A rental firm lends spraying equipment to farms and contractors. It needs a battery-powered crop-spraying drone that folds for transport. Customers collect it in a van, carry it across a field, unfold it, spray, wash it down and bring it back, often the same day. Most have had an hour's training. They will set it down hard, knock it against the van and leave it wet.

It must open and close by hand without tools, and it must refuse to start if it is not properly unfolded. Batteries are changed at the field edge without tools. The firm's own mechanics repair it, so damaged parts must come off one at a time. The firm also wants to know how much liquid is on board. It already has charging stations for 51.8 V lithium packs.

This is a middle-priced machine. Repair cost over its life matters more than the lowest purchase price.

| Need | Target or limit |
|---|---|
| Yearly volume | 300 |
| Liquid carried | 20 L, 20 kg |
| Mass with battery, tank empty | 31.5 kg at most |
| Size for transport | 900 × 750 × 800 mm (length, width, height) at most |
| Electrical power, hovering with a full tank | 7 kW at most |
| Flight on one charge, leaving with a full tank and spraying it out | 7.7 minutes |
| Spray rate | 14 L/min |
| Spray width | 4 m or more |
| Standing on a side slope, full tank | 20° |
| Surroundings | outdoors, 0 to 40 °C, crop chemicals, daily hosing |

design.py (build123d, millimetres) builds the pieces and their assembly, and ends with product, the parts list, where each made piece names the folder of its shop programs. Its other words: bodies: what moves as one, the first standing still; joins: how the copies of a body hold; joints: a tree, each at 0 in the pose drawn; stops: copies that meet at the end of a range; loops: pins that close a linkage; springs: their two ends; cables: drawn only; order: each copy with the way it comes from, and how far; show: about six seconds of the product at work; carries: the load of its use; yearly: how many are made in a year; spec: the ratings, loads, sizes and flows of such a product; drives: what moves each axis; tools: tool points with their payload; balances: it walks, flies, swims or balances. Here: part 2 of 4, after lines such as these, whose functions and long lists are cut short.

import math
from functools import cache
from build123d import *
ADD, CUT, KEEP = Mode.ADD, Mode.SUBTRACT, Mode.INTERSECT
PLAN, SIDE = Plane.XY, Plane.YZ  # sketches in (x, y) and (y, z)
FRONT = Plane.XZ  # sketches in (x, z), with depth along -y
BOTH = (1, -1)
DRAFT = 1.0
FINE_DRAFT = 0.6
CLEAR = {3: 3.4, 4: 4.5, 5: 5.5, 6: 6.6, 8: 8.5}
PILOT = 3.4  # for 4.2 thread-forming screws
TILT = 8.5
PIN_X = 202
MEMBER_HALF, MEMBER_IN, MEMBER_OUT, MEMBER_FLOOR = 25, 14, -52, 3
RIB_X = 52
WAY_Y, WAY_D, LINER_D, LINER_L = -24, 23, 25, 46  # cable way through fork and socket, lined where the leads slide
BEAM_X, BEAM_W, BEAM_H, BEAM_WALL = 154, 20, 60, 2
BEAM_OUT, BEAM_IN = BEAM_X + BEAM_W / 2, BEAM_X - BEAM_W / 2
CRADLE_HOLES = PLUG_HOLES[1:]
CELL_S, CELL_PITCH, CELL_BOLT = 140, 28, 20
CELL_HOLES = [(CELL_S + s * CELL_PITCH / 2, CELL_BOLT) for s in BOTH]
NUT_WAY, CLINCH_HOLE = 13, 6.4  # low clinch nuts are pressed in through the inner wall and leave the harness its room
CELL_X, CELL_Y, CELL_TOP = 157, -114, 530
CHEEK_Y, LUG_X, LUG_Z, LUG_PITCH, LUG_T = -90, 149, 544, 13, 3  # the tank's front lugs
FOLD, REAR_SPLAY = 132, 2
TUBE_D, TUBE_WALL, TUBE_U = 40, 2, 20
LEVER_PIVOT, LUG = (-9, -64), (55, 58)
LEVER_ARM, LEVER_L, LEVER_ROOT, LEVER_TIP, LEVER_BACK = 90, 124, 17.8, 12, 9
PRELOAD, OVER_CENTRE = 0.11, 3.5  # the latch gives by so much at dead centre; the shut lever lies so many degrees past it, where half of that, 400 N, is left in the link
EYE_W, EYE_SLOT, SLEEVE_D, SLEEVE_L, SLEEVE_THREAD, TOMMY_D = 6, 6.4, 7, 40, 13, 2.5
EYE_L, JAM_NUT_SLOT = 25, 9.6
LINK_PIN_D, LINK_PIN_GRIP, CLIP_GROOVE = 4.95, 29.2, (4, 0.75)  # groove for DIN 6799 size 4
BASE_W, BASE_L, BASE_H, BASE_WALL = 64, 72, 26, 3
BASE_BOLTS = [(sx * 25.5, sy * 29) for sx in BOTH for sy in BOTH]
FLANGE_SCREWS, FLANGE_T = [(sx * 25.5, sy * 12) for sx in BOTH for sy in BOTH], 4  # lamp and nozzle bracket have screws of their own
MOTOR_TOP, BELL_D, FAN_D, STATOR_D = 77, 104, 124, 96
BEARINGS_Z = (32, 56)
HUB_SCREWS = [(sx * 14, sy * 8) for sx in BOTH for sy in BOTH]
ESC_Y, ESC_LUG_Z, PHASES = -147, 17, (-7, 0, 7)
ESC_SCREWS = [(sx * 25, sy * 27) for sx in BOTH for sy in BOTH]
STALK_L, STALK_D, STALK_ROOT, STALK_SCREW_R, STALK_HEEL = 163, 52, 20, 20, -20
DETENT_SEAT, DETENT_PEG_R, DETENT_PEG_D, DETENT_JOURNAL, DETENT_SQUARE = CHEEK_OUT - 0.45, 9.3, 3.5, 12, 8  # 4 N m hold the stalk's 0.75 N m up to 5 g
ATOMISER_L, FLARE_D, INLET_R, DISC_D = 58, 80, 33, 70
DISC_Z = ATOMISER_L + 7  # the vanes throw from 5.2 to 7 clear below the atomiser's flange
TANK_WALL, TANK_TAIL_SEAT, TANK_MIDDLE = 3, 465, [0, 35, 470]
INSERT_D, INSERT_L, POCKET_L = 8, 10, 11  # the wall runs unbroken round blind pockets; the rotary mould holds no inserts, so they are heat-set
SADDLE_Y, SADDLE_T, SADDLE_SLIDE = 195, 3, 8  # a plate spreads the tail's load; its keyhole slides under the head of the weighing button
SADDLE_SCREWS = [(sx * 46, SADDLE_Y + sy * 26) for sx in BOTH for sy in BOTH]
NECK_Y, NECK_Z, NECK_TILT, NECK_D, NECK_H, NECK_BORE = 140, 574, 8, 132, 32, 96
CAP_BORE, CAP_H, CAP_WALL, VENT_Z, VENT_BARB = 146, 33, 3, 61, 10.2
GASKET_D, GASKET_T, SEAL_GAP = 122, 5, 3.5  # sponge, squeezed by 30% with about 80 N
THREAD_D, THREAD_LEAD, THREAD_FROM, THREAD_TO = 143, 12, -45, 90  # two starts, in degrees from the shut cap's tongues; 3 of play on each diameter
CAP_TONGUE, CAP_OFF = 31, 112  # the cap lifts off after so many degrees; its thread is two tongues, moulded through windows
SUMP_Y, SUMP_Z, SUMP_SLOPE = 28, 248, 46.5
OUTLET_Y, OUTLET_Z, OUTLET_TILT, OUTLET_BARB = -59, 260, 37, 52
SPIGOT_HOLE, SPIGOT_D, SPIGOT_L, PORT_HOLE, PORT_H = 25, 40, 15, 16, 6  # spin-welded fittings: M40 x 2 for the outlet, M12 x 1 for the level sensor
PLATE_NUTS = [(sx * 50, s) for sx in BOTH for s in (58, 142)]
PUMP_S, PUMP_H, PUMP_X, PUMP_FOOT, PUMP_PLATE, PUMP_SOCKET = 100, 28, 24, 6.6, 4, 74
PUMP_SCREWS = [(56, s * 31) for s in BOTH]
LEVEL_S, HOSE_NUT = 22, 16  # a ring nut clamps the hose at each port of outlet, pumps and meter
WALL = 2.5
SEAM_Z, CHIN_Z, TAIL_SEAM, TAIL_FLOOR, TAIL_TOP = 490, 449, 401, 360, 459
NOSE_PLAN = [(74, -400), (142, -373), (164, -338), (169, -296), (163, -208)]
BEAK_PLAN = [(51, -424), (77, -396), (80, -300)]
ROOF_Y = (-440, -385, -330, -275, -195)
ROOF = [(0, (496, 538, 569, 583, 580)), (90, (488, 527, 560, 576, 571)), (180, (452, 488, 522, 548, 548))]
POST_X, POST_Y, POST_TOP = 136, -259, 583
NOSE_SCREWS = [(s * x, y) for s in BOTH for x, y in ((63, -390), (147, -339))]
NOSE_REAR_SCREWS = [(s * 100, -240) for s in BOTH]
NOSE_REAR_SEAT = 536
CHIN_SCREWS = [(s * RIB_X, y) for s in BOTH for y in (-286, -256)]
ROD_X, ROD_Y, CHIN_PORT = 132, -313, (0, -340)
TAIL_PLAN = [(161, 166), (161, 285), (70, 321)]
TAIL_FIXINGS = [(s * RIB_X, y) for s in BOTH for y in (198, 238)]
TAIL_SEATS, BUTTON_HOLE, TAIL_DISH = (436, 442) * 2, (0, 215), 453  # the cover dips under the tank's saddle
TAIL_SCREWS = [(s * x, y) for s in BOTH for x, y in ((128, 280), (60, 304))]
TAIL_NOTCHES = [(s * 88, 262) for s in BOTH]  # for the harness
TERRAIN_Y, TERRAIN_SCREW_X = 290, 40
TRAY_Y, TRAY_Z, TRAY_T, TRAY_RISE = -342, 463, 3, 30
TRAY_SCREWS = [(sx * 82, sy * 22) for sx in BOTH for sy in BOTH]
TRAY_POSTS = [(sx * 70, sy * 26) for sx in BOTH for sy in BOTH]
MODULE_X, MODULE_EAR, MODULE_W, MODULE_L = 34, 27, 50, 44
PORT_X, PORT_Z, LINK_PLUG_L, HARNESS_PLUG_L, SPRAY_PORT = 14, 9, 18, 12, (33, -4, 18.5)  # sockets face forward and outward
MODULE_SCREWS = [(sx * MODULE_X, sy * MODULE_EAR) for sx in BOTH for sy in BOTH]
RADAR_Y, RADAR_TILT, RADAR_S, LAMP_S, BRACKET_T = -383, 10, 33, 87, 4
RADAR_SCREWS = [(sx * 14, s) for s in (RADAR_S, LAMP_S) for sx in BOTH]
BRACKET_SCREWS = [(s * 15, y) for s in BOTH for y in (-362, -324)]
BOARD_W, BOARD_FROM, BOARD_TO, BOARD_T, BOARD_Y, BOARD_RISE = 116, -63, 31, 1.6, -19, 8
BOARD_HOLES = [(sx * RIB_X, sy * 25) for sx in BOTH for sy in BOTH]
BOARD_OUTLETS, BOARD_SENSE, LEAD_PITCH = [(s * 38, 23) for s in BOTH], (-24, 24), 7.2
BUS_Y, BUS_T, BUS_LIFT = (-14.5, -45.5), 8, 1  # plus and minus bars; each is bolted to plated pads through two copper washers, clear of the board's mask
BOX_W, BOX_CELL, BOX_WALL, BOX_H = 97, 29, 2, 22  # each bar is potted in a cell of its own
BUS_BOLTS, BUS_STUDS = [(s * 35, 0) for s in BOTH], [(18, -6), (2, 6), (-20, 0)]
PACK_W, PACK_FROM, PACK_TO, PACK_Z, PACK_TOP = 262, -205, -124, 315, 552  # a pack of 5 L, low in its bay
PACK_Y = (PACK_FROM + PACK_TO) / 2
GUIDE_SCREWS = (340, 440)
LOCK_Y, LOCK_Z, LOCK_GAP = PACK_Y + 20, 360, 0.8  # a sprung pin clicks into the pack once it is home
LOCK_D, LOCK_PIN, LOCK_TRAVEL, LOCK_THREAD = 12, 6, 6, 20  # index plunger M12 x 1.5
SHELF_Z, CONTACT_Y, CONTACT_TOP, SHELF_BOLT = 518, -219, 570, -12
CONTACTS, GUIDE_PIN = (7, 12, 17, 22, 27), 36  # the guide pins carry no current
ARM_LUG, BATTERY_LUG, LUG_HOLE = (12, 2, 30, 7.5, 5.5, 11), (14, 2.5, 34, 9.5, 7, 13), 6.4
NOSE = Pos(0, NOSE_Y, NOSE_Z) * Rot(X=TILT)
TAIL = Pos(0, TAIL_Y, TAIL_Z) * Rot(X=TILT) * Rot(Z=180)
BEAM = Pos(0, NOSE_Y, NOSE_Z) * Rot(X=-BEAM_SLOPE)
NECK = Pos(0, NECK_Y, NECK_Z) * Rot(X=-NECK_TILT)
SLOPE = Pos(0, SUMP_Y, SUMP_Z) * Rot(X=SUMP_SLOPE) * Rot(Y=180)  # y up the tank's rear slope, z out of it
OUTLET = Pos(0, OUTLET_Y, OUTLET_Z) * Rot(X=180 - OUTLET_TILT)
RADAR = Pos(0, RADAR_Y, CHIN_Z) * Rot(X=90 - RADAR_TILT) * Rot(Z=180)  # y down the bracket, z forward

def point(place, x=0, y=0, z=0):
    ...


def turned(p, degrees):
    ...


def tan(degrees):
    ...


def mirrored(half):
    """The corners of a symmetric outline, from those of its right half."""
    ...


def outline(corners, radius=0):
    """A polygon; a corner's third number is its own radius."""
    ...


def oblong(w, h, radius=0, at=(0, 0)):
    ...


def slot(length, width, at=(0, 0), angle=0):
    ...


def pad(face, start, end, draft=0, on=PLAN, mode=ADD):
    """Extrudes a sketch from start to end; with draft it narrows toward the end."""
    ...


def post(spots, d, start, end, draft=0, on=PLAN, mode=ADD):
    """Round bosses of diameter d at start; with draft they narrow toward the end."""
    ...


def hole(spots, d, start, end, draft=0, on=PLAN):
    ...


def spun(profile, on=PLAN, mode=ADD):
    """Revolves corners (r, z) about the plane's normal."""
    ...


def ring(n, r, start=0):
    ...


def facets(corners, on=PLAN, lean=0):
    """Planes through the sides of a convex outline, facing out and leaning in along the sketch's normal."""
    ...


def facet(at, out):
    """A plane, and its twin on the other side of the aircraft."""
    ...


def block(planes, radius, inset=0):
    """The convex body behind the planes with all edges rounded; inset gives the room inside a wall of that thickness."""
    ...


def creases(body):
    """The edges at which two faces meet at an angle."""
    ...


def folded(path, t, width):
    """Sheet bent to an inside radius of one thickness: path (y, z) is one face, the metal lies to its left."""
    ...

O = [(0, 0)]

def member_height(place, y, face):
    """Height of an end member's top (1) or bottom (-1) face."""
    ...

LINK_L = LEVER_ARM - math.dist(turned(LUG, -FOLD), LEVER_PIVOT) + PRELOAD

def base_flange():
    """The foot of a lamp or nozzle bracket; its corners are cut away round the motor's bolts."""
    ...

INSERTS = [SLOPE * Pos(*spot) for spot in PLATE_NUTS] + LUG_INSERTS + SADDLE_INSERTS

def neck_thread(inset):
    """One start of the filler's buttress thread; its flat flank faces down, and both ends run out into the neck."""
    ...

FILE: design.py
def tank_skin(inset):
    knee = (150, SUMP_Z + (150 - SUMP_Y) * tan(SUMP_SLOPE))
    chin = [(y, OUTLET_Z - (y - OUTLET_Y) * tan(OUTLET_TILT)) for y in (-88, -32)]
    deck = [(y, NECK_Z - (y - NECK_Y) * tan(NECK_TILT)) for y in (246, 10)]
    lower = (facets([(-118, 530), (-118, 350), *chin, (SUMP_Y, SUMP_Z), knee, (150, 530)], SIDE)
             + facets(mirrored([(62, 235), (132, 345), (132, 540)]), FRONT) + facet((132, -105, 0), (1, -1, 0)))
    hump = (facets([(-121, 506), (-121, 585), (-92, 614), (8, 614), (75, 578), (75, 506)], SIDE)
            + facets(mirrored([(126, 490), (126, 588), (92, 615)]), FRONT) + facet((126, -109, 0), (1, -1, 0)))
    back = facets([(10, 500), (246, 480), *deck], SIDE) + facets(mirrored([(135, 470), (135, 545), (88, 606)]), FRONT)
    cheek = (facets([(CHEEK_Y, 511), (70, 490), (70, 548), (CHEEK_Y, 570)], SIDE)
             + facets(mirrored([(166, 480), (166, 550), (138, 578)]), FRONT))
    shoulder = (facets([(-4, 494), (140, TANK_TAIL_SEAT), (257, TANK_TAIL_SEAT), (259, 515), (244, 542), (-4, 572)], SIDE)
                + facets(mirrored([(168, 450), (168, 525), (125, 580)]), FRONT) + facet((168, 205, 0), (1, 0.7, 0)))
    channel = facets(mirrored([(34, 605), (70, 630), (70, 680)]), FRONT) + facets([(-160, 590), (60, 590), (60, 700), (-160, 700)], SIDE)
    with BuildPart() as skin:
        for planes, radius in ((lower, 18), (hump, 16), (back, 14), (cheek, 8), (shoulder, 24)):
            add(block(planes, radius, inset))
        spun([(0, -25), (NECK_D / 2 - inset, -25), (NECK_D / 2 - inset, NECK_H - inset, 6 - inset), (0, NECK_H - inset)], Plane(NECK))
        fillet(creases(skin.part), 3 + inset)
        add(block(channel, 10, -inset), mode=CUT)
        add([NECK * Rot(Z=angle) * neck_thread(inset) for angle in (90, 270)])
        r = INSERT_D / 2 + inset
        foot = [(r + 2, 1 - inset), (r, -1 - inset)] if inset else [(r, 1)]
        for place in INSERTS:
            spun([(0, 1), *foot, (r, -POCKET_L - inset, 1.15 * inset), (0, -POCKET_L - inset)], Plane(place), CUT)
        for s in BOTH * bool(inset):  # the wall bridges each lug's two inserts
            pad(oblong(2 * POCKET_L + 3, 7.5, 3.2, (CHEEK_Y, LUG_Z)), s * LUG_X, s * (LUG_X - LUG_PITCH), on=SIDE, mode=CUT)
        dimple = Plane((0, BUTTON_HOLE[1] - SADDLE_SLIDE / 2, TANK_TAIL_SEAT + inset))  # over the weighing button's head
        spun([(0, -1), (20 + 0.4 * inset, -1), (14 + 0.4 * inset, 5, 3 + inset), (0, 5)], dimple, CUT)
    return skin.part


def make_tank():
    with BuildPart() as tank:
        add(tank_skin(0))
        add(tank_skin(TANK_WALL), mode=CUT)
        hole(O, NECK_BORE, NECK_H - 8, NECK_H, on=Plane(NECK))
        hole(O, SPIGOT_HOLE, -8, 1, on=Plane(OUTLET))
        hole([(0, LEVEL_S)], PORT_HOLE, -8, 1, on=Plane(SLOPE))
    return tank.part


def cap_tongues(start, end, outer, mode):
    """The two tongues that run under the neck's thread (KEEP), or the windows above them (CUT)."""
    rise = 20 * THREAD_LEAD / (math.pi * (THREAD_D - 4))
    with BuildPart() as ramps:
        for s in BOTH:
            pad(outline([(-20, -1), (20, -1), (20, CAP_WALL + s * rise), (-20, CAP_WALL - s * rise)]), s * 50, s * 90, on=FRONT)
    with BuildPart() as tongues:
        post(O, 2 * outer, start, end, -FINE_DRAFT)
        hole(O, NECK_D + 3, start, end, FINE_DRAFT)
        pad(oblong(CAP_TONGUE, 170), end, start, FINE_DRAFT, mode=KEEP)
        add(ramps.part, mode=mode)
    return tongues.part


def cap_windows():
    return cap_tongues(CAP_WALL - 1, CAP_H + 2, CAP_BORE / 2 + 0.4, CUT)


def make_tank_cap():
    r, w, rim = CAP_BORE / 2, CAP_WALL, GASKET_D / 2 - 0.6
    with BuildPart() as cap:
        spun([(r + 0.3, 0), (r + 7, 0), (r + 6.9, w), (r + 4, w), (r + w, CAP_H, 2), (39, CAP_H + 2), (37, VENT_Z, 4), (8, VENT_Z), (7.9, VENT_Z - 10), (10.2, VENT_Z - 10), (10.5, VENT_Z - w),
              (34.2, VENT_Z - w), (36.2, CAP_H - 1), (r - 24, CAP_H - w), (r, CAP_H - w)])
        spun([(rim, CAP_H - w), (rim + 0.05, CAP_H - w - 2.4), (rim + 1.9, CAP_H - w - 2.4), (rim + 2, CAP_H - w)])  # grips the gasket
        add(cap_tongues(0, w + 1, r + 1, KEEP))
        add(cap_windows(), mode=CUT)
        for k in range(16):  # grip ribs
            pad(oblong(5, 3.6, 1.2, (r + 4, 0)), w, CAP_H - 3, 1.5, PLAN.rotated((0, 0, 22.5 * k + 11)))
        for k in range(6):
            pad(oblong(5, 3, 1, (38.8, 0)), CAP_H + 0.5, VENT_Z - 4, 1.5, PLAN.rotated((0, 0, 60 * k + 11)))
    return cap.part


def make_cap_vent():
    """A rain hood on four feet; air passes under its rim and along the cross-shaped stem."""
    with BuildPart() as vent:
        spun([(0, 1), (33, 1), (32.95, 4.5, 2), (0, 5.2)])
        for angle in (0, 90):
            pad(oblong(15.93, 2.4), 1, -13, FINE_DRAFT, PLAN.rotated((0, 0, angle)))
            pad(oblong(56, 2), 1, 0, on=PLAN.rotated((0, 0, angle)))
        pad(outline(mirrored([(7.6, -13), (8.4, -10.8), (8.4, -VENT_BARB)])), -1, 1, on=FRONT)  # barbs under the cap's sleeve
    return vent.part


LUG_PATH = [(CELL_Y - 10, CELL_TOP), (CHEEK_Y, CELL_TOP), (CHEEK_Y, LUG_Z + 8)]


def make_tank_lug():
    """One lug fits both sides."""
    with BuildPart() as lug:
        folded(LUG_PATH, LUG_T, 39)
        hole(mirrored([(CELL_X - LUG_X, CELL_Y)]), 6, CELL_TOP, CELL_TOP + LUG_T)
        hole([(k * LUG_PITCH, LUG_Z) for k in (-1, 0, 1)], 6, -CHEEK_Y, LUG_T - CHEEK_Y, on=FRONT)
    return lug.part


def make_tank_saddle():
    y = BUTTON_HOLE[1]
    with BuildPart() as saddle:
        pad(oblong(120, 76, 8, (0, SADDLE_Y)), 0, SADDLE_T)
        hole(SADDLE_SCREWS, 6.6, 0, SADDLE_T)  # wide, as the tank grows more with heat
        hole([(0, y - SADDLE_SLIDE)], 13, 0, SADDLE_T)
        pad(slot(18, 6.6, (0, y - 3.5), 90), 0, SADDLE_T, mode=CUT)
    return saddle.part


def make_pump_plate():
    with BuildPart() as plate:
        pad(oblong(180, 102, 10, (0, PUMP_S)), 0, PUMP_PLATE)
        pad(oblong(110, 56, 8, (0, PUMP_S)), 0, PUMP_PLATE, mode=CUT)
        hole(PLATE_NUTS, 6.6, 0, PUMP_PLATE)  # wide, as the tank grows more with heat
        hole([(s * (PUMP_X + x), PUMP_S + y) for s in BOTH for x, y in PUMP_SCREWS], 4, 0, PUMP_PLATE)
    return plate.part


# ---------------------------------------------------------------- covers
def under_roof(lift):
    """All that lies under the nose's curved roof."""
    sections = []
    for x, heights in [(-x, h) for x, h in reversed(ROOF[1:])] + ROOF:
        line = [Vector(x, y, z + lift) for y, z in zip(ROOF_Y, heights)]
        base = Wire.make_polygon([line[-1], (x, ROOF_Y[-1], 400), (x, ROOF_Y[0], 400), line[0]], close=False)
        sections.append(Wire([Edge.make_spline(line, parameters=[y - ROOF_Y[0] for y in ROOF_Y]), *base.edges()]))
    return Solid.make_loft(sections)


def roofed(plan, lift, inset):
    with BuildPart() as body:
        add(block(facets(mirrored(plan), PLAN.offset(SEAM_Z), 3) + facet((0, 0, 470 - 2 * inset), (0, 0, -1)) + facet((0, 0, 620), (0, 0, 1)), 0, inset))
        add(under_roof(lift - 1.15 * inset), mode=KEEP)
        fillet(body.edges().filter_by(lambda e: e.center().Z > 475), 4 - inset)
    return body.part


def nose_skin(inset):
    hump = (facet((0, -418, 518), (0, -1, 0.47)) + facet((0, -398, 563), (0, -0.25, 1)) + facet((0, -305, 586), (0, 0.08, 1)) + facet((44, -419, 518), (1, -0.3, 0.5))
            + facet((56, -313, 580), (1, 0.1, 1.1)) + facet((0, -238, 0), (0, 1, 0)) + facet((0, -419.5, 510), (0, -1, 0.05)) + facet((0, 0, 496 - 2 * inset), (0, 0, -1)))
    bay = facets(mirrored([(50, -231), (58, -180)]), PLAN.offset(535), -3) + facet((0, 0, 440), (0, 0, -1)) + facet((0, 0, 620), (0, 0, 1))
    with BuildPart() as skin:
        add(roofed(NOSE_PLAN, 0, inset))
        add(roofed(BEAK_PLAN[:2] + [(80, -216)], 2.5, inset))
        add(block(hump, 5, inset))
        add(block(bay, 4, -inset), mode=CUT)  # the battery socket stands here
        for s in BOTH:
            spun([(0, 540), (25.5 - inset, 540), (22 - inset, POST_TOP - inset, 3.5 - inset), (0, POST_TOP - inset)], Plane((s * POST_X, POST_Y, 0)))
    return skin.part


NOSE_RIM = [(-450, SEAM_Z), (-331, SEAM_Z), (-322, 522), (-190, 542)]  # the cover's edge rises over the front member
CHIN_RIM = [(-450, SEAM_Z), (-299, SEAM_Z), (-296, member_height(NOSE, -296, -1)), (-220, member_height(NOSE, -220, -1))]
TAIL_RIM = [(150, 449), (190, 446), (270, 446), (280, TAIL_SEAM), (340, TAIL_SEAM)]


def trim(rim, level):
    """Cuts away what lies between a cover's edge and that height."""
    pad(outline(rim + [(rim[-1][0], level), (rim[0][0], level)]), -200, 200, on=SIDE, mode=CUT)


def gate_land(y, seam, toward):
    """A small flat on a cover's edge, where its gate is trimmed"""
    pad(oblong(8, 1, 0, (0, y - math.copysign(0.48, y))), seam, seam + 2.8 * toward)


def make_nose_cover():
    with BuildPart() as room:
        add(nose_skin(WALL))
        hole(NOSE_SCREWS, 13, SEAM_Z, 600, -DRAFT)
    with BuildPart() as wells:
        post(NOSE_REAR_SCREWS, 12, 528, 600, -DRAFT)
        pad(oblong(400, 100), MEMBER_HALF, 0, on=Plane(NOSE), mode=CUT)
        add(under_roof(-WALL / 2), mode=KEEP)
    with BuildPart() as cover:
        add(nose_skin(0))
        add(room.part, mode=CUT)
        trim(NOSE_RIM, 440)
        gate_land(BEAK_PLAN[0][1], SEAM_Z, 1)
        add(wells.part)
        hole(NOSE_SCREWS, 8.6, SEAM_Z + 3, 600, -DRAFT)
        hole(NOSE_REAR_SCREWS, 7.8, NOSE_REAR_SEAT, 600, -DRAFT)
        hole(NOSE_SCREWS + NOSE_REAR_SCREWS, CLEAR[4], 480, 540)
        hole([(s * POST_X, POST_Y) for s in BOTH], CLEAR[8], POST_TOP - 4, POST_TOP)
        pad(oblong(44, 36, 3, (0, 56)), 1, -0.6, 20, Plane((0, -398, 563), x_dir=(1, 0, 0), z_dir=(0, -0.25, 1)), CUT)  # recess for the badge
    return cover.part


def chin_skin(inset):
    ends = facet((0, 0, CHIN_Z), (0, 0, -1)) + facet((0, 0, 510 + 2 * inset), (0, 0, 1))
    with BuildPart() as skin:
        add(block(facets(mirrored(NOSE_PLAN[:3] + [(158, -310), (64, -238)]), PLAN.offset(SEAM_Z), -7) + ends, 4, inset))
        beak = facets(mirrored(BEAK_PLAN), PLAN.offset(SEAM_Z), -5) + facet((0, -424, 484), (0, -1, -0.85))
        add(block(beak + facet((0, 0, CHIN_Z + 2), (0, 0, -1)) + ends[1:], 4, inset))
    return skin.part


def make_nose_shell():
    tray = [(x, TRAY_Y + y) for x, y in TRAY_SCREWS]
    with BuildPart() as room:
        add(chin_skin(WALL))
        hole(NOSE_SCREWS, 8, SEAM_Z, CHIN_Z, -FINE_DRAFT)
        hole(CHIN_SCREWS, 9, SEAM_Z, CHIN_Z, -FINE_DRAFT)
        hole(tray, 8.4, TRAY_Z, CHIN_Z, -DRAFT)
        hole(BRACKET_SCREWS, 8.4, TRAY_Z - 2, CHIN_Z, -DRAFT)
        for s in BOTH:  # floor ribs
            pad(oblong(1.8, 124, 0, (s * RIB_X, -318)), CHIN_Z, CHIN_Z + 9, DRAFT, mode=CUT)
        for _, y in BRACKET_SCREWS[:2]:
            pad(oblong(2 * RIB_X, 1.8, 0, (0, y)), CHIN_Z, CHIN_Z + 8.5, DRAFT, mode=CUT)
    with BuildPart() as shell:
        add(chin_skin(0))
        add(room.part, mode=CUT)
        trim(CHIN_RIM, 540)
        gate_land(BEAK_PLAN[0][1], SEAM_Z, -1)
        hole(NOSE_SCREWS, PILOT, SEAM_Z, SEAM_Z - 15, FINE_DRAFT)
        hole(NOSE_SCREWS, 5, CHIN_Z, SEAM_Z - 18, FINE_DRAFT)  # cored from below
        hole(tray, PILOT, TRAY_Z, CHIN_Z + 2, FINE_DRAFT)
        hole(BRACKET_SCREWS, PILOT, TRAY_Z, CHIN_Z, FINE_DRAFT)
        hole(CHIN_SCREWS, CLEAR[4], CHIN_Z, SEAM_Z, -FINE_DRAFT)
        hole([(s * ROD_X, ROD_Y) for s in BOTH], CLEAR[8], CHIN_Z, CHIN_Z + 4)
        hole([CHIN_PORT], 14, CHIN_Z, CHIN_Z + 4)  # radar and lamp leads
        for s in BOTH:  # a sunken panel in each cheek
            a, b = [Vector(s * x, y, SEAM_Z) for x, y in NOSE_PLAN[:2]][::s]
            cheek = Plane((a + b) / 2, x_dir=b - a, z_dir=(b - a).cross(PLAN.z_dir).normalized() - PLAN.z_dir * tan(7))
            pad(outline(mirrored([(31, -46), (24, -14, 3)])), 1, -0.8, on=cheek, mode=CUT)
    return shell.part


def tail_skin(inset):
    walls = facets(mirrored(TAIL_PLAN), PLAN.offset(TAIL_SEAM), 2) + facet((0, 0, 385 - 2 * inset), (0, 0, -1))
    ridge = (facet((0, 263, 459), (0, -1, 0.15)) + facet((0, 271, 482), (0, 0.7, 1)) + facet((70, 271, 482), (0.45, 0.7, 1)) + facet((0, 316, 440), (0, 1, 0.1))
             + facet((70, 316, 440), (0.5, 1, 0.1)) + facet((118, 0, 440), (1, 0, 0.1)) + facet((0, 0, 430 - 2 * inset), (0, 0, -1)))
    dish = facets(mirrored([(67, 140), (67, 247)]), PLAN.offset(TAIL_DISH), -20) + facet((0, 0, TAIL_DISH), (0, 0, -1)) + facet((0, 0, 468), (0, 0, 1))
    with BuildPart() as skin:
        add(block(walls + facet((0, 0, TAIL_TOP), (0, 0, 1)) + facet((0, 250, TAIL_TOP), (0, 0.24, 1)), 4, inset))
        add(block(ridge, 4, inset))
        add(block(dish, 3, -inset), mode=CUT)
    return skin.part


def make_tail_cover():
    with BuildPart() as room:
        add(tail_skin(WALL))
    with BuildPart() as wells:
        post(TAIL_SCREWS, 13, TAIL_SEAM, 490, -DRAFT)
        post(TAIL_FIXINGS, 12, 428, 490, -DRAFT)
        pad(oblong(140, 66, 0, (0, -19)), MEMBER_HALF, 0, on=Plane(TAIL), mode=CUT)
        add(tail_skin(WALL / 2), mode=KEEP)
    with BuildPart() as cover:
        add(tail_skin(0))
        add(room.part, mode=CUT)
        trim(TAIL_RIM, 360)
        gate_land(TAIL_PLAN[-1][1], TAIL_SEAM, 1)
        add(wells.part)
        hole(TAIL_SCREWS, 8.6, TAIL_SEAM + 3, 500, -DRAFT)
        for spot, seat in zip(TAIL_FIXINGS, TAIL_SEATS):
            hole([spot], 7.8, seat, 500, -DRAFT)
        hole(TAIL_SCREWS + TAIL_FIXINGS, CLEAR[4], 390, 450)
        hole([BUTTON_HOLE], 24, 450, 470)  # the rear weighing module's button
    return cover.part


def tub_skin(inset):
    walls = facets(mirrored([(161, 262)] + TAIL_PLAN[1:]), PLAN.offset(TAIL_SEAM), -2)
    return block(walls + facet((0, 0, TAIL_FLOOR), (0, 0, -1)) + facet((80, 0, TAIL_FLOOR), (0.2, 0, -1)) + facet((0, 0, 420 + 2 * inset), (0, 0, 1)), 4, inset)


def tub_notches():
    with BuildPart() as notches:
        for spot in TAIL_NOTCHES:
            pad(oblong(56, 18, 0, spot), TAIL_SEAM + 1, 376, 5)
    return notches.part


def make_tail_shell():
    screws = [(s * TERRAIN_SCREW_X, TERRAIN_Y) for s in BOTH]
    with BuildPart() as room:
        add(tub_skin(WALL))
        hole(TAIL_SCREWS, 8, TAIL_SEAM + 1, TAIL_FLOOR, -FINE_DRAFT)
    with BuildPart() as shell:
        add(tub_skin(0))
        add(room.part, mode=CUT)
        trim([(250, TAIL_SEAM), (340, TAIL_SEAM)], 440)
        gate_land(TAIL_PLAN[-1][1], TAIL_SEAM, -1)
        hole(TAIL_SCREWS, PILOT, TAIL_SEAM, TAIL_SEAM - 15, FINE_DRAFT)
        hole(TAIL_SCREWS, 5, TAIL_FLOOR, TAIL_SEAM - 18, FINE_DRAFT)  # cored from below
        hole(screws, CLEAR[4], TAIL_FLOOR, TAIL_FLOOR + 4)
        hole([(0, TERRAIN_Y)], 10, TAIL_FLOOR, TAIL_FLOOR + 4)
        add(tub_notches(), mode=CUT)
    return shell.part


# ---------------------------------------------------------------- avionics and battery bay
RADAR_PATH = [(-316, CHIN_Z), (RADAR_Y, CHIN_Z), (point(RADAR, y=LAMP_S + 9).Y, point(RADAR, y=LAMP_S + 9).Z)]
SHELF_FOOT = point(NOSE, 0, MEMBER_IN, SHELF_BOLT - 10)
SHELF_PATH = [(CONTACT_Y + 8, SHELF_Z), (SHELF_FOOT.Y - (SHELF_Z - SHELF_FOOT.Z) * tan(TILT), SHELF_Z), (SHELF_FOOT.Y, SHELF_FOOT.Z)]
SHELF_SCREWS = [(s * 52, CONTACT_Y) for s in BOTH]
CRADLE_PATH = mirrored([(BEAM_IN, 505), (BEAM_IN, PACK_Z - 2.5)])[::-1]
CRADLE = Pos(0, PACK_Y, 0) * Rot(Z=90)
TAIL_CELL = TAIL * Pos(0, -19, MEMBER_HALF)


def make_radar_bracket():
    with BuildPart() as bracket:
        folded(RADAR_PATH, BRACKET_T, 46)
        hole(BRACKET_SCREWS, CLEAR[4], CHIN_Z, CHIN_Z - BRACKET_T)
        hole([CHIN_PORT], 19, CHIN_Z, CHIN_Z - BRACKET_T)
        hole(RADAR_SCREWS, CLEAR[4], 0, -BRACKET_T, on=Plane(RADAR))
        hole([(0, RADAR_S), (0, LAMP_S - 6)], 10, 0, -BRACKET_T, on=Plane(RADAR))
    return bracket.part


def make_socket_shelf():
    with BuildPart() as shelf:
        folded(SHELF_PATH, 3, 2 * RIB_X + 18)
        hole([(s * RIB_X, SHELF_BOLT) for s in BOTH], CLEAR[5], -MEMBER_IN, -MEMBER_IN - 3, on=Plane(NOSE * FRONT.location))
        hole(SHELF_SCREWS, 3, SHELF_Z, SHELF_Z - 3)
    return shelf.part


def make_battery_cradle():
    bolts = [point(CRADLE.inverse() * BEAM, 0, s, h) for s, h in CRADLE_HOLES]
    with BuildPart() as cradle:
        folded(CRADLE_PATH, 2.5, 70)
        hole([(p.X, p.Z) for p in bolts], 6, -150, 150, on=FRONT)
        hole([(0, z) for z in GUIDE_SCREWS], CLEAR[4], -150, 150, on=FRONT)
        hole([(LOCK_Y - PACK_Y, LOCK_Z)], LOCK_D + 0.5, 0, -150, on=FRONT)
        for y in (-84, 0, 84):
            pad(oblong(36, 66, 8, (0, y)), PACK_Z - 3, PACK_Z, mode=CUT)
    return cradle.part


def make_battery_guide():
    """A hollow rail, pointed both ways at the top, that runs in the groove at the pack's end."""
    low, high, screws = PACK_Z + 6, 535, [(0, z) for z in GUIDE_SCREWS]
    with BuildPart() as room:
        pad(outline(mirrored([(5.5, low + WALL), (5.5, high - 20), (2.8, high - WALL)]), 1), 0, 19 - WALL, DRAFT)
        pad(outline([(high - 24, 19 - WALL), (high, 12 - WALL), (high, 19)]), -9, 9, on=SIDE, mode=CUT)
    with BuildPart() as guide:
        pad(outline(mirrored([(8, low), (8, high - 20), (5, high)]), 2), 0, 19, DRAFT)
        pad(outline([(high - 24, 19), (high, 12), (high, 20)]), -9, 9, on=SIDE, mode=CUT)
        add(room.part, mode=CUT)
        for spot in screws:
            pad(oblong(13, 2, 0, spot), 17, 0, DRAFT)
        post(screws, 8.2, 17, 0, DRAFT)
        hole(screws, PILOT, 0, 14, FINE_DRAFT)
    return guide.part


def make_avionics_tray():
    with BuildPart() as tray:
        pad(oblong(178, 66, 6), 0, TRAY_T)
        hole(TRAY_SCREWS, CLEAR[4], 0, TRAY_T)
        hole(TRAY_POSTS + MODULE_SCREWS, 3, 0, TRAY_T)
        pad(slot(40, 11, angle=90), 0, TRAY_T, mode=CUT)
    return tray.part


def make_upper_tray():
    with BuildPart() as tray:
        pad(oblong(152, 66, 6), 0, TRAY_T)
        hole(TRAY_POSTS, CLEAR[3], 0, TRAY_T)
        hole(MODULE_SCREWS, 3, 0, TRAY_T)
        pad(slot(40, 11, angle=90), 0, TRAY_T, mode=CUT)
    return tray.part


def make_distribution_board():
    with BuildPart() as board:
        pad(oblong(BOARD_W, BOARD_TO - BOARD_FROM, 0, (0, (BOARD_FROM + BOARD_TO) / 2)), 0, BOARD_T)
        hole(BOARD_HOLES, 3.2, 0, BOARD_T)
        hole([(x, y) for y in BUS_Y for x, _ in BUS_BOLTS], 4.3, 0, BOARD_T)
        hole([(BOARD_OUTLETS[0][0], BOARD_OUTLETS[0][1] + s * LEAD_PITCH / 2) for s in BOTH], 3, 0, BOARD_T)
    return board.part


def make_busbar():
    with BuildPart() as bar:
        pad(oblong(80, 24, 2), 0, BUS_T)
        hole(BUS_BOLTS, 4, 0, BUS_T)
        hole(BUS_STUDS, 6, 0, BUS_T)
    return bar.part


def bus_cell(y, top, mode=ADD):
    """The room round one bar, with a notch at each end for the leads."""
    pad(oblong(BOX_W - 2 * BOX_WALL, BOX_CELL, 2, (0, y)), 0, top, mode=mode)
    pad(oblong(BOX_W, 24, 0, (0, y)), BUS_LIFT + BUS_T - 1, top, mode=mode)


def make_busbar_box():
    with BuildPart() as box:
        pad(oblong(BOX_W, 2 * BOX_CELL + 3 * BOX_WALL, 4, (0, sum(BUS_Y) / 2)), 0, BOX_H)
        for y in BUS_Y:
            bus_cell(y, BOX_H, CUT)
    return box.part


def make_busbar_potting():
    """Poured over a bar, its lugs and their screws; they are left out of it as plain blocks"""
    top = BUS_LIFT + BUS_T
    with BuildPart() as potting:
        bus_cell(0, BOX_H - 0.5)
        pad(oblong(80, 24, 2), BUS_LIFT, top, mode=CUT)
        hole(BUS_BOLTS, 8, 0, BUS_LIFT)
        for (x, y), (palm, t, length, tube, _, _) in zip(BUS_STUDS, (BATTERY_LUG, ARM_LUG, ARM_LUG)):
            out = math.copysign(1, x)
            pad(oblong(length, palm, 0, (x + out * (length - palm) / 2, y)), top, top + tube, mode=CUT)
            hole([(x, y)], 11.8, top, top + t + 7.6)
            pad(slot(11.4, 10.2 if palm == BATTERY_LUG[0] else 5.8, (y, top + tube / 2)), x, out * BOX_W, on=SIDE, mode=CUT)
    return potting.part


# ---------------------------------------------------------------- standard parts
CAP_HEADS = {3: (5.5, 2.5), 4: (7, 3), 5: (8.5, 4), 6: (10, 5)}  # ISO 4762: head, key
NUTS = {4: (7, 3.2, 5), 5: (8, 4.7, 6.2), 6: (10, 5.2, 7), 8: (13, 6.8, 9.2)}  # ISO 10511: flats, hexagon, height


def hexagon(flats):
    return outline(ring(6, flats / math.sqrt(3)))


def sleeve(bore, d, length):
    with BuildPart() as part:
        post(O, d, 0, length)
        hole(O, bore, 0, length)
    return part.part


@cache
def cap_screw(d, length):
    head, key = CAP_HEADS[d]
    with BuildPart() as screw:
        spun([(0, -length), (d / 2, -length), (d / 2, 0), (head / 2, 0), (head / 2, 0.9 * d), (0.45 * head, d), (0, d)])
        pad(hexagon(key), d, 0.45 * d, mode=CUT)
    return screw.part


@cache
def tapping_screw(length):
    with BuildPart() as screw:
        spun([(0, -length), (0.4, -length), (2.1, 3.4 - length), (2.1, 0), (4, 0), (4, 2), (2.6, 3.5), (0, 3.5)])
        for w, h in ((4, 1), (1, 4)):
            pad(oblong(w, h), 3.5, 1.6, mode=CUT)
    return screw.part


def shoulder_screw(d, length, thread, tail, head, high):
    """ISO 7379; the head bears at z = 0."""
    with BuildPart() as screw:
        spun([(0, -length - tail), (thread / 2, -length - tail), (thread / 2, -length), (d / 2, -length), (d / 2, 0), (head / 2, 0), (head / 2, high - 1.2), (head / 2 - 1.2, high), (0, high)])
        pad(hexagon(d / 2), high, 0.4 * high, mode=CUT)
    return screw.part


@cache
def lock_nut(d):
    flats, high, overall = NUTS[d]
    with BuildPart() as nut:
        pad(hexagon(flats), 0, high)
        post(O, 0.94 * flats, high, overall, 15)
        hole(O, d, 0, overall)
    return nut.part


def thin_nut(d, flats, high):
    with BuildPart() as nut:
        pad(hexagon(flats), 0, high)
        hole(O, d, 0, high)
    return nut.part


def make_clinch_nut():
    with BuildPart() as nut:
        spun([(2.5, -0.9), (CLINCH_HOLE / 2, -0.9), (CLINCH_HOLE / 2, 0), (4.35, 0), (4.35, 2), (2.5, 2)])
    return nut.part


def make_bolt_cap():
    """Covers a live screw head and its pad under the board."""
    with BuildPart() as cap:
        spun([(3.9, 0), (5.5, 0), (5, 6, 1), (0, 6), (0, 5), (3.38, 5), (3.38, 1), (3.9, 1)])
    return cap.part


def make_way_liner():
    with BuildPart() as liner:
        spun([(WAY_D / 2, 0, 0.8), (LINER_D / 2 - 0.05, 0), (LINER_D / 2 - 0.05, LINER_L), (WAY_D / 2, LINER_L, 0.8)])
    return liner.part


def make_lever_magnet():
    with BuildPart() as magnet:
        post(O, 6, 0, 3)
    return magnet.part


def hose_tie(x, y):
    """Round the stalk's section and the hose at one of its corners."""
    inner = outline([(-x, -y), (x + 11, -y - 11, 6), (x, y), (-x, y)], 9)
    with BuildPart() as tie:
        pad(Face(inner.outer_wire().offset_2d(1)), -1.8, 1.8)
        pad(inner, -1.8, 1.8, mode=CUT)
    return tie.part


def standoff(length):
    with BuildPart() as part:
        pad(hexagon(5.5), 0, length)
        post(O, 3, 0, -6)
        hole(O, 3, length, length - 7)
    return part.part


def make_fold_bush():
    with BuildPart() as bush:
        spun([(5.02, 1), (8, 1), (9, 0.4), (9, 0), (6, 0), (6, -11), (5.02, -11)])
    return bush.part


def make_link_eye():
    """DIN 444 eye bolt; its shank runs along x."""
    with BuildPart() as eye:
        post(O, 12, -EYE_W / 2, EYE_W / 2)
        post(O, 5, 4, EYE_L, on=SIDE)
        hole(O, 5, -EYE_W, EYE_W)
    return eye.part

def make_pin_clip():
    with BuildPart() as clip:
        add(sleeve(CLIP_GROOVE[0], 9, 0.7))
        pad(oblong(6, 3.3, 0, (3, 0)), 0, 0.7, mode=CUT)
    return clip.part


def make_tank_insert():
    """Its 8.4 knurl is drawn plain, at the pocket's size"""
    return sleeve(5, INSERT_D, INSERT_L)


def grommet(length, width, wall, lip):
    """Lines a slot, or a round hole, in a wall that stands on z = 0."""
    with BuildPart() as liner:
        for grow, start, end, mode in ((lip, -lip, 0, ADD), (0, 0, wall, ADD), (lip, wall, wall + lip, ADD), (-lip, -lip, wall + lip, CUT)):
            if length > width:
                pad(slot(length + 2 * grow, width + 2 * grow, angle=90), start, end, mode=mode)
            else:
                post(O, width + 2 * grow, start, end, mode=mode)
    return liner.part


def make_cord_grip():
    """A slit sponge block in the tail shell's notch, as the leads spread it."""
    with BuildPart() as grip:
        pad(oblong(57, 26, 0, (0, -13)), 2, -5, on=FRONT)
        pad(slot(50, 10, (0, -19.4)), 2, -5, on=FRONT, mode=CUT)
    return grip.part


def ring_terminal(palm, t, length, tube, bore, barrel):
    end = length - palm / 2
    with BuildPart() as lug:
        with BuildSketch():
            Circle(palm / 2)
            with Locations((palm / 4, 0)):
                Rectangle(palm / 2 + 0.2, palm)
            Circle(LUG_HOLE / 2, mode=Mode.SUBTRACT)
        extrude(amount=t)
        with BuildSketch(Plane.YZ.offset(palm / 2)):  # the flat palm opens into the tube
            with Locations((0, t / 2)):
                RectangleRounded(palm, t, 0.2 * t)
        with BuildSketch(Plane.YZ.offset(end - barrel)):
            with Locations((0, tube / 2)):
                RectangleRounded(tube, tube, tube / 2 - 0.02)  # as good as round
        loft()
        with BuildSketch(Plane.YZ.offset(end - barrel)):
            with Locations((0, tube / 2)):
                Circle(tube / 2)
        extrude(amount=barrel)
        with BuildSketch(Plane.YZ.offset(end)):
            with Locations((0, tube / 2)):
                Circle(bore / 2)
        extrude(amount=-barrel, mode=Mode.SUBTRACT)
        with Locations((end - barrel + 1.3, 0, tube)):
            Cylinder(0.8, tube, mode=Mode.SUBTRACT)  # to see that the wire is home
    return lug.part


# ---------------------------------------------------------------- bought units
def make_motor_stator():
    """Foot, bearing tube and the 36-tooth stack of the lift motor."""
    with BuildPart() as stator:
        low, high = BEARINGS_Z
        spun([(16, BASE_H), (45, BASE_H), (45, 30), (20, 30), (20, 51), (32, 51), (32, 44), (36, 44), (36, 64), (32, 64), (32, 55), (20, 55), (20, high + 9),
              (16, high + 9), (16, high), (14, high), (14, low + 9), (16, low + 9)])
        post(BASE_BOLTS, 11, 30, 39)
        hole(BASE_BOLTS, 5, BASE_H, 39)
        with BuildSketch(PLAN.offset(44)):
            with PolarLocations(41, 36):
                Rectangle(12, 3)
            with PolarLocations(STATOR_D / 2 - 0.9, 36):
                Rectangle(1.6, 6.6)
        extrude(amount=20)
    return stator.part


def make_motor_winding():
    with BuildPart() as winding:
        with BuildSketch(PLAN.offset(42)):
            with PolarLocations(41.2, 36):
                Rectangle(9.6, 6)
        extrude(amount=23.5)
        with BuildSketch(PLAN.offset(44)):
            with PolarLocations(41, 36):
                Rectangle(12, 3)
        extrude(amount=20, mode=CUT)
        spun([(38, 40.5), (42, 40.5), (42, 42), (38, 42)])
    return winding.part


def make_motor_rotor():
    """Shaft with its retainer, bell with 42 magnets, and the vaned fan lid."""
    r, fan, (low, high) = BELL_D / 2, FAN_D / 2, BEARINGS_Z
    with BuildPart() as rotor:
        spun([(0, low - 3), (10, low - 3), (10, low), (7.5, low), (7.5, high + 9), (10, high + 9), (10, 66.5), (r - 1.6, 66.5), (r - 1.6, 43.5), (r, 43.5), (r, 66.5), (fan - 1, 67), (fan - 1, 68),
              (21, 68), (21, 75), (fan, 73.5), (fan, 74.5), (fan - 1, 75.2), (24, MOTOR_TOP), (7.48, MOTOR_TOP), (7.48, MOTOR_TOP + 11), (6.5, MOTOR_TOP + 12), (0, MOTOR_TOP + 12)])
        with BuildSketch(PLAN.offset(44)):
            with PolarLocations(r - 2.45, 42):
                Rectangle(2.1, 6)
        extrude(amount=20)
        with BuildSketch(PLAN.offset(68)):
            with PolarLocations(fan - 9, 24):
                Rectangle(15, 1.5)
        extrude(amount=6.3)
        hole(ring(8, 33), 18, 66, 68)
        hole(ring(6, 36), 4.5, MOTOR_TOP, MOTOR_TOP - 1.4)  # the lid's sunk screws
        hole(HUB_SCREWS, 4, MOTOR_TOP, 66)
    return rotor.part


def make_bearing_outer():
    return sleeve(20.1, 32, 9)


def make_bearing_inner():
    return sleeve(15, 20, 9)


def make_speed_controller():
    with BuildPart() as box:
        pad(outline([(-60, 17), (60, 17), (60, 40), (54, 46), (-8, 46), (-8, 53), (-46, 53), (-48, 50), (-54, 50), (-60, 44)]), -21, 21, on=SIDE)
        chamfer(box.edges().filter_by(Axis.Z).filter_by(lambda e: abs(e.center().Y) > 59), 2)
        for y in range(-3, 54, 6):  # cooling fins
            pad(oblong(42, 2.4, 0, (0, y)), 46, 53)
        for spot in ESC_SCREWS:
            pad(oblong(11, 11, 3, spot), ESC_LUG_Z, ESC_LUG_Z + 6)
        hole(O, TUBE_D, -70, 70, on=FRONT)
        hole(ESC_SCREWS, CLEAR[4], ESC_LUG_Z, ESC_LUG_Z + 6)
        for s in BOTH:
            post([(-52, 36)], 6, s * 21, s * 22, on=SIDE)
        post([(x, 34) for x in PHASES], 6.4, -60, -68, on=FRONT)  # bullet plugs of the motor's leads
        add([make_controller_lens(), make_controller_plug()], mode=CUT)
    return box.part


def make_controller_lens():
    with BuildPart() as lens:
        pad(outline([(-60, 41), (-48, 41), (-48, 50), (-54, 50), (-60, 44)]), -18, 18, on=SIDE)
    return lens.part


def make_controller_plug():
    """Keyed by a cut corner. It lifts out of the tube with the controller, and is slim enough to be drawn back through the hinge."""
    with BuildPart() as plug:
        pad(outline([(-7, -10), (7, -10), (7, 5), (2, 10), (-7, 10)], 1.5), 9, 25)
    return plug.part


def make_navigation_lamp():
    with BuildPart() as lamp:
        base_flange()
        pad(oblong(36, 62, 12), -BASE_H - FLANGE_T, -43, 15)
    return lamp.part


def make_stalk_detent():
    """The spring case of a detent hinge; two pegs key it to the bracket's inner cheek."""
    top = DETENT_SEAT + 11
    with BuildPart() as case:
        spun([(0, DETENT_SEAT), (12, DETENT_SEAT), (12, top, 5), (0, top)])
        post(ring(2, DETENT_PEG_R), DETENT_PEG_D, DETENT_SEAT, DETENT_SEAT - 3)
        hole(O, DETENT_JOURNAL + 0.1, DETENT_SEAT, top - 3)
    return case.part


def make_detent_shaft():
    half, shoulder = STALK_ROOT / 2 + 0.1, -DETENT_SEAT - 0.2
    with BuildPart() as shaft:
        post(O, DETENT_JOURNAL, half, DETENT_SEAT + 7.9)
        pad(oblong(DETENT_SQUARE, DETENT_SQUARE, 1), -half, half)
        post(O, DETENT_SQUARE, -half, shoulder)
        post(O, 6, shoulder, shoulder - 10)
    return shaft.part


def make_atomiser_case():
    """Liquid enters at the barb and crosses the flange to the middle of the disc."""
    r, flare, end = STALK_D / 2, FLARE_D / 2, ATOMISER_L
    with BuildPart() as case:
        spun([(0, 0), (r, 0), (r, 14), (r - 1, 15), (r - 1, 40), (r, 41), (r, end - 3, 4), (flare - 1, end), (flare, end + 6), (flare - 1, end + 7), (16, end + 7), (13, end + 11), (6, end + 11),
              (6, end), (2.55, end), (2.55, 46), (15, 46), (15, 14), (2.55, 14), (2.55, 6), (0, 6)])
        post([(INLET_R, 0)], 11, end + 1, end - 20)
        post([(INLET_R, 0)], 13.6, end - 11, end - 20)  # crimped hose ferrule
        hole([(INLET_R, 0)], 6, end - 20, end + 5)
        pad(oblong(27, 7, 0, (21.5, 0)), end + 1.5, end + 5.5, mode=CUT)
        hole([(10, 0)], 6, end + 3, end + 12)
        hole(ring(4, STALK_SCREW_R), 3, 0, 10)
    return case.part


def make_atomiser_rotor():
    tip = DISC_Z + 7
    with BuildPart() as rotor:
        post(O, 5, 6.1, tip)
        post(O, 29, 14.1, 45.9)
        pad(oblong(2, 6, 0, (3, 0)), tip, tip - 7, mode=CUT)
        hole(O, 3, tip, tip - 8)
    return rotor.part


def make_pump_case():
    """The axis runs along x, PUMP_H above the foot; the head is at x = 0."""
    axis = Plane((0, 0, PUMP_H), x_dir=(0, 1, 0), z_dir=(1, 0, 0))
    with BuildPart() as case:
        spun([(0, -18), (22, -18, 3), (22, -12), (26, -12), (26, 14), (22, 14), (22, 24), (25, 24), (25, 86, 4), (0, 86)], axis)
        post(ring(4, 25, 45), 9, 66, 86, on=axis)
        for y in range(-14, 15, 7):  # cooling fins
            pad(oblong(30, 2.5, 0, (0, y)), 86, 89, on=axis)
        pad(oblong(16, 72, 4, (PUMP_SCREWS[0][0], 0)), 0, PUMP_FOOT)
        post([(0, PUMP_H)], 18, -32, 32, on=FRONT)
        post([(0, PUMP_H)], 11, -42, 42, on=FRONT)
        for s in BOTH:
            post([(0, PUMP_H)], HOSE_NUT, s * 33, s * 42, on=FRONT)
        hole([(0, PUMP_H)], 8, -42, 42, on=FRONT)
        spun([(0, -8), (19, -8), (19, 8), (3.05, 8), (3.05, 34), (13, 34), (13, 70), (3.05, 70), (3.05, 78), (0, 78)], axis, CUT)
        hole(PUMP_SCREWS, CLEAR[4], 0, PUMP_FOOT)
        for s in BOTH:  # a socket on each side, so that one pump fits left and right
            hole([(PUMP_SOCKET, PUMP_H)], 12, s * 18, s * 30, on=FRONT)
    return case.part


def make_pump_impeller():
    with BuildPart() as impeller:
        spun([(0, -7.9), (7, -7.9), (7, 7.9), (3, 7.9), (3, 34.1), (12.5, 34.1), (12.5, 69.9), (3, 69.9), (3, 77), (0, 77)])
        with BuildSketch(PLAN.offset(-7.5)):
            with PolarLocations(12.3, 8):
                Rectangle(12.6, 2)
        extrude(amount=15)
    return impeller.part


def make_flow_meter():
    with BuildPart() as meter:
        pad(oblong(2 * RIB_X + 12, 14, 4), 0, -4)
        pad(oblong(78, 46, 8), 0, -32)
        for s in BOTH:
            post([(s * PUMP_X, -20)], HOSE_NUT, -20, -32, on=FRONT)
            post([(s * PUMP_X, 0)], HOSE_NUT, -32, -41)
            hole([(s * PUMP_X, -20)], 8, 5, -32, on=FRONT)
            hole([(s * PUMP_X, 0)], 7.5, -20, -41)
        hole(ring(2, RIB_X), CLEAR[4], 0, -4)
    return meter.part


def make_outlet_spigot():
    with BuildPart() as spigot:
        spun([(10.5, -TANK_WALL), (SPIGOT_HOLE / 2, -TANK_WALL), (SPIGOT_HOLE / 2, 0), (27, 0), (27, 3), (SPIGOT_D / 2, 3), (SPIGOT_D / 2, SPIGOT_L), (10.5, SPIGOT_L)])
    return spigot.part


def make_tank_outlet():
    """A ribbed screw cap with a swivel head; it comes off with its strainer, and so drains the tank."""
    seat = SPIGOT_L + 1.6
    with BuildPart() as outlet:
        spun([(0, -22), (9, -22), (9, seat), (SPIGOT_D / 2, seat), (SPIGOT_D / 2, 5), (25, 5), (24, 20, 2), (12, 22), (12, 42), (0, 42)])
        post(ring(12, 24), 5, 5, 17)
        pad(oblong(30, 10), -20, 0, mode=CUT)  # the mesh panels are drawn open
        pad(oblong(66, 24, 8, (0, 10)), 38, 62)
        barbs = [(s * PUMP_X, OUTLET_BARB) for s in BOTH]
        post(barbs, 11, 0, 14, on=FRONT)
        post(barbs, HOSE_NUT, 5, 14, on=FRONT)
        hole(O, 16, -22, 40)
        pad(oblong(56, 14, 4, (0, 9)), 39.5, 58, mode=CUT)
        hole(barbs, 8, -6, 14, on=FRONT)
    return outlet.part


def make_filler_strainer():
    r = NECK_BORE / 2 - 0.3
    with BuildPart() as basket:
        spun([(0, -40), (r - 8, -40), (r, -4), (r, 0), (r + 3, 0), (r + 3, 2), (r - 1, 2), (r - 1, -4), (r - 9, -39), (0, -39)])
        hole(O + ring(6, 25), 22, -41, -38)  # the mesh panels are drawn open
    return basket.part


def make_vent_valve():
    """A duckbill on the cap's sleeve: air is drawn in, and liquid presses its lips shut."""
    with BuildPart() as room:
        post(O, 20.2, 0, -26)
        pad(outline([(-11, 0), (-11, -10), (0, -25), (11, -10), (11, 0)]), -13, 13, on=FRONT, mode=KEEP)
    with BuildPart() as valve:
        post(O, 23, 0, -26)
        pad(outline(mirrored([(12.5, 0), (12.5, -10), (0.8, -26)])), -13, 13, on=FRONT, mode=KEEP)
        add(room.part, mode=CUT)
    return valve.part


def make_sensor_port():
    with BuildPart() as port:
        spun([(6, -TANK_WALL), (PORT_HOLE / 2, -TANK_WALL), (PORT_HOLE / 2, 0), (12, 0), (12, PORT_H), (6, PORT_H)])
    return port.part


def make_level_sensor():
    with BuildPart() as sensor:
        spun([(0, -14), (6, -8), (6, PORT_H), (4, PORT_H), (4, 14), (0, 14)])
        pad(hexagon(17), PORT_H, PORT_H + 4)
    return sensor.part


def beam_cell(side):
    """A weighing module that hooks over the beam and carries a lug of the tank."""
    top, beam = BEAM_H / 2, Plane(BEAM * SIDE.location)
    with BuildPart() as cell:
        pad(oblong(30, 50, 4, (side * (BEAM_X + 5), CELL_Y - 4)), CELL_TOP - 3, CELL_TOP - 34)
        post([(side * CELL_X, CELL_Y)], 16, CELL_TOP - 3, CELL_TOP)
        pad(oblong(120, 40, 0, (CELL_S, top - 20)), -200, 200, on=beam, mode=CUT)
        pad(oblong(CELL_PITCH + 14, 22, 3, (CELL_S, CELL_BOLT + 4)), side * BEAM_OUT, side * (BEAM_OUT + 3), on=beam)
        hole(CELL_HOLES, CLEAR[5], -200, 200, on=beam)
        hole([(side * CELL_X, CELL_Y)], 5, CELL_TOP, CELL_TOP - 12)
    return cell.part


def make_tail_cell():
    """Its button stands plumb: the tank's saddle lies on the shoulder and under the head."""
    button = Plane(TAIL_CELL.inverse() * Pos(*BUTTON_HOLE, TANK_TAIL_SEAT - SADDLE_T))
    neck = SADDLE_T + 0.5
    with BuildPart() as cell:
        pad(oblong(2 * RIB_X + 12, 18, 3), 0, 4)
        pad(oblong(80, 18, 3), 4, 12)
        spun([(0, -19), (7, -19), (7, -6), (10, -4), (10, 0), (3, 0), (3, neck), (6, neck + 0.3), (6, neck + 1.5), (5, neck + 2.5), (0, neck + 2.5)], button)
        hole(ring(2, RIB_X), CLEAR[4], 0, 4)
    return cell.part


def module(high, side=0):
    """A sealed avionics box with two ears, two round sockets in front, and the harness socket on that side."""
    with BuildPart() as box:
        pad(oblong(MODULE_W, MODULE_L, 4), 0, high)
        chamfer(box.edges().group_by(Axis.Z)[-1], 1.5)
        pad(slot(2 * MODULE_EAR + 9, 10, angle=90), 0, 3)
        hole(mirrored([(PORT_X, PORT_Z)]), 8, MODULE_L / 2, MODULE_L / 2 - 5, on=FRONT)
        if side:
            add(Pos(side * MODULE_W / 2, 0, PORT_Z) * Rot(Z=90 - 90 * side) * make_harness_plug(), mode=CUT)
        hole(ring(2, MODULE_EAR, 90), CLEAR[3], 0, 3)
    return box.part


def make_harness_plug():
    """One keyed, sealed plug for all leads of a side."""
    with BuildPart() as plug:
        pad(outline(mirrored([(9.5, -3.5), (11, 3.5)]), 1.5), -5, 0, on=SIDE)
        pad(oblong(30, 12, 3), 0, HARNESS_PLUG_L, on=SIDE)
    return plug.part


def round_plug(d, length):
    with BuildPart() as plug:
        spun([(0, -5), (d / 2, -5), (d / 2, 2), (d / 2 + 1, 2), (d / 2 + 1, length - 8), (d / 2 - 1, length), (0, length)])
    return plug.part


SPRAY_PORTS = [Pos(s * SPRAY_PORT[0], *SPRAY_PORT[1:]) * Rot(Z=90 - 90 * s) for s in BOTH]


def make_spray_controller():
    with BuildPart() as box:
        pad(oblong(2 * SPRAY_PORT[0], 40, 4), 0, 34)
        for x in range(-28, 29, 8):
            pad(oblong(2.5, 34, 0, (x, 0)), 34, 44)
        pad(slot(2 * TERRAIN_SCREW_X + 12, 12), 0, 3)
        hole(ring(2, TERRAIN_SCREW_X), CLEAR[4], 0, 3)
        add([place * make_harness_plug() for place in SPRAY_PORTS], mode=CUT)
    return box.part


def make_terrain_radar():
    with BuildPart() as radar:
        pad(oblong(96, 38, 8), 0, -31, 8)
        fillet(radar.edges().group_by(Axis.Z)[0], 3)
        hole(ring(2, TERRAIN_SCREW_X), 4, 0, -9)
    return radar.part


def make_front_radar():
    with BuildPart() as radar:
        pad(oblong(62, 60, 5), 0, 16)
        pad(oblong(57, 58, 4), 16, 23, 8)
        pad(oblong(46, 50, 3), 23, 22.3, mode=CUT)  # the radome lies in a bezel with four screws
        hole([(sx * 25, sy * 25.5) for sx in BOTH for sy in BOTH], 3, 23, 21.5)
        for s in BOTH:
            for y in (-16, 0, 16):
                pad(oblong(12, 9, 1, (y, 8)), s * 31, s * 29, on=SIDE, mode=CUT)
        hole(ring(2, 14), 4, 0, 9)
    return radar.part


LAMP_FACES = [Plane((s * 37, 0, 13), x_dir=(0, 1, 0), z_dir=(s * 0.2, 0, 1)) for s in BOTH]


def make_camera_bar():
    with BuildPart() as bar:
        pad(outline(mirrored([(24, 0), (24, -18), (52, -18), (56, 9.5), (18, 17)])), -18, 18, on=FRONT)
        chamfer(bar.edges().filter_by(lambda e: abs(e.center().X) > 25 and e.center().Z > -17), 2.5)
        pad(oblong(30, 30, 5), 12, 22, 8)
        spun([(0, 23.5), (6, 22.5), (7, 25), (9.5, 25), (10, 20), (0, 20)])
        for face in LAMP_FACES:
            hole(O, 22, -4, 5, on=face)
        hole(ring(2, 14), 4, 0, 9)
    return bar.part


def make_lamp_lens():
    with BuildPart() as lens:
        spun([(0, -4), (11, -4), (11, -1), (6, 1.5, 10), (0, 1.5)])
    return lens.part


def make_position_antenna():
    with BuildPart() as antenna:
        spun([(0, -10), (4, -10), (4, 0), (18.5, 0), (17, 30, 3), (0, 30)])
    return antenna.part


def make_rod_antenna():
    with BuildPart() as antenna:
        spun([(0, 10), (4, 10), (4, 0), (6.5, 0), (6.5, -12), (5, -13), (7, -18), (7, -36), (6, -38), (6, -120), (4, -198, 2), (0, -198)])
    return antenna.part


def make_battery_socket():
    with BuildPart() as socket:
        pad(oblong(114, 16, 3), 0, 4)
        pad(oblong(88, 16, 3), 4, 16)
        pad(oblong(2, 8), 16, CONTACT_TOP - SHELF_Z)  # barrier between the poles
        hole([(x, 0) for x, y in SHELF_SCREWS], 3.6, 0, 4)
    return socket.part


def make_socket_contacts():
    """The five blades of one pole; the pack's hood covers them."""
    with BuildPart() as contacts:
        pad(oblong(24, 9, 0, (CONTACTS[2], 0)), 16, 17)
        for x in CONTACTS:
            pad(oblong(2, 8, 0, (x, 0)), 17, CONTACT_TOP - SHELF_Z)
    return contacts.part


def make_socket_guide():
    top = CONTACT_TOP + 16 - SHELF_Z
    with BuildPart() as pin:
        spun([(0, 16), (3.5, 16), (3.5, top, 3), (0, top)])
    return pin.part


def make_battery():
    hood, top = SHELF_Z + 18, CONTACT_TOP + 3
    with BuildPart() as pack:
        pad(oblong(PACK_W, PACK_TO - PACK_FROM, 8, (0, PACK_Y)), PACK_Z, PACK_TOP)
        chamfer(pack.edges().group_by(Axis.Z)[-1], 4)
        pad(outline([(CONTACT_Y - 8, hood), (PACK_FROM + 14, hood), (PACK_FROM + 14, top - 10), (PACK_FROM - 4, top), (CONTACT_Y - 8, top)]), -45, 45, on=SIDE)
        for s in BOTH:
            pad(oblong(18, 16.4, 0, (s * PACK_W / 2, PACK_Y)), PACK_Z, PACK_TOP, mode=CUT)
        pad(oblong(110, 44, 6, (0, PACK_Y + 10)), PACK_TOP, PACK_TOP - 24, mode=CUT)
        pad(oblong(112, 14, 0, (0, PACK_Y + 10)), PACK_TOP, PACK_TOP - 7)  # handle
        for x in [0] + [s * x for s in BOTH for x in CONTACTS]:
            pad(oblong(2, 8.4, 0, (x, CONTACT_Y)), hood, CONTACT_TOP + 1.5, mode=CUT)
        hole(mirrored([(GUIDE_PIN, CONTACT_Y)]), 7.4, hood, top)
        end = -PACK_W / 2
        hole([(LOCK_Y, LOCK_Z)], LOCK_PIN + 1, end, end + LOCK_TRAVEL + 1, on=SIDE)
        pad(outline([(end, PACK_Z), (end + LOCK_TRAVEL + 1, PACK_Z), (end, PACK_Z + 26)]), -LOCK_Y - 5, 5 - LOCK_Y, on=FRONT, mode=CUT)  # a 15 degree ramp pushes the pin back
    return pack.part


def make_battery_lock():
    with BuildPart() as body:
        post(O, LOCK_D, 0, -LOCK_THREAD)
        pad(hexagon(14), 0, 7)
        hole(O, LOCK_PIN + 0.05, -LOCK_THREAD, 7)
    return body.part


def make_lock_pin():
    r, tip = LOCK_PIN / 2, -LOCK_THREAD - LOCK_TRAVEL
    with BuildPart() as pin:
        spun([(0, tip), (r - 0.6, tip), (r, tip + 0.6), (r, 7), (7.5, 7), (7, 15, 6), (12.5, 21, 2), (12.5, 26, 3), (6, 31, 6), (0, 31)])
    return pin.part


def make_arm_sensor():
    """Glued inside the tube, under the shut lever's pad."""
    with BuildPart() as sensor:
        pad(oblong(5, 14, 0, (17, 0)), -4, 4)
        post(O, TUBE_D - 2 * TUBE_WALL - 0.1, -7, 7, on=FRONT, mode=KEEP)
    return sensor.part


# ---------------------------------------------------------------- places
ARMS = ("front left", "front right", "rear left", "rear right")
SIDES = (1, -1, 1, -1)
UPRIGHT = (1, -1, -1, 1)  # the hinge parts are symmetric, and lie upside down at two corners
SPIN = (-1, 1, 1, -1)  # 1 is anticlockwise from above
SPLAY = (0, 0, REAR_SPLAY, REAR_SPLAY)
HUB_ANGLE = (-11, 11, -9, 9)
BLADE_TOE = ((-11, -5.3), (3, 9), (-5.5, 0), (0, 5.5))  # how each folded blade lies off its arm
MEMBERS = (NOSE, NOSE, TAIL, TAIL)
FLIP = Rot(X=180)


def toward(x, y, z):
    """Turns a part's z axis that way."""
    return Plane((0, 0, 0), z_dir=(x, y, z)).location


def spread(places, spots, z=0, turn=Location()):
    return [place * Pos(*spot, z) * turn for place in places for spot in spots]


def latch(splay):
    """The lever and the link as they stand with the arm folded."""
    pivot, lug = Vector(LEVER_PIVOT), Vector(turned(LUG, -splay))
    span = lug - pivot
    angle = math.degrees(math.atan2(span.Y, span.X) - math.acos((LEVER_ARM ** 2 + span.length ** 2 - LINK_L ** 2) / (2 * LEVER_ARM * span.length)))
    link = pivot + Vector(turned((LEVER_ARM, 0), angle)) - lug
    return Pos(pivot) * Rot(Z=angle), Pos(lug) * Rot(Z=math.degrees(math.atan2(link.Y, link.X)))


def latch_shut(splay):
    """How far the lever turns from there until it lies against the open arm."""
    span = Vector(turned(LUG, -FOLD)) - Vector(LEVER_PIVOT)
    return math.degrees(math.atan2(span.Y, span.X)) + OVER_CENTRE - latch(splay)[0].orientation.Z


def latch_swing(splay):
    """The lever's widest turn, where the link stands in line with the fold pin."""
    pivot, reach = Vector(LEVER_PIVOT), math.hypot(*LUG) + LINK_L
    return math.degrees(math.atan2(pivot.Y, pivot.X) + math.acos((reach ** 2 - pivot.length ** 2 - LEVER_ARM ** 2) / (2 * LEVER_ARM * pivot.length))) - latch(splay)[0].orientation.Z


def heads_up(places, spot=(0, 0)):
    return [place * Pos(*spot) * Rot(Y=90 - 90 * up) for place, up in zip(places, UPRIGHT)]


def on_beams(spots, x, out=1):
    return [BEAM * Pos(s * x, *spot) * toward(s * out, 0, 0) for s in BOTH for spot in spots]


HINGES = [member * Pos(up * PIN_X, 0, 0) * Rot(Y=90 - 90 * up) for member, up in zip(MEMBERS, UPRIGHT)]
ROOTS = [hinge * Rot(Z=-splay) for hinge, splay in zip(HINGES, SPLAY)]
LEVERS = [hinge * latch(splay)[0] for hinge, splay in zip(HINGES, SPLAY)]
LINKS = [hinge * latch(splay)[1] for hinge, splay in zip(HINGES, SPLAY)]
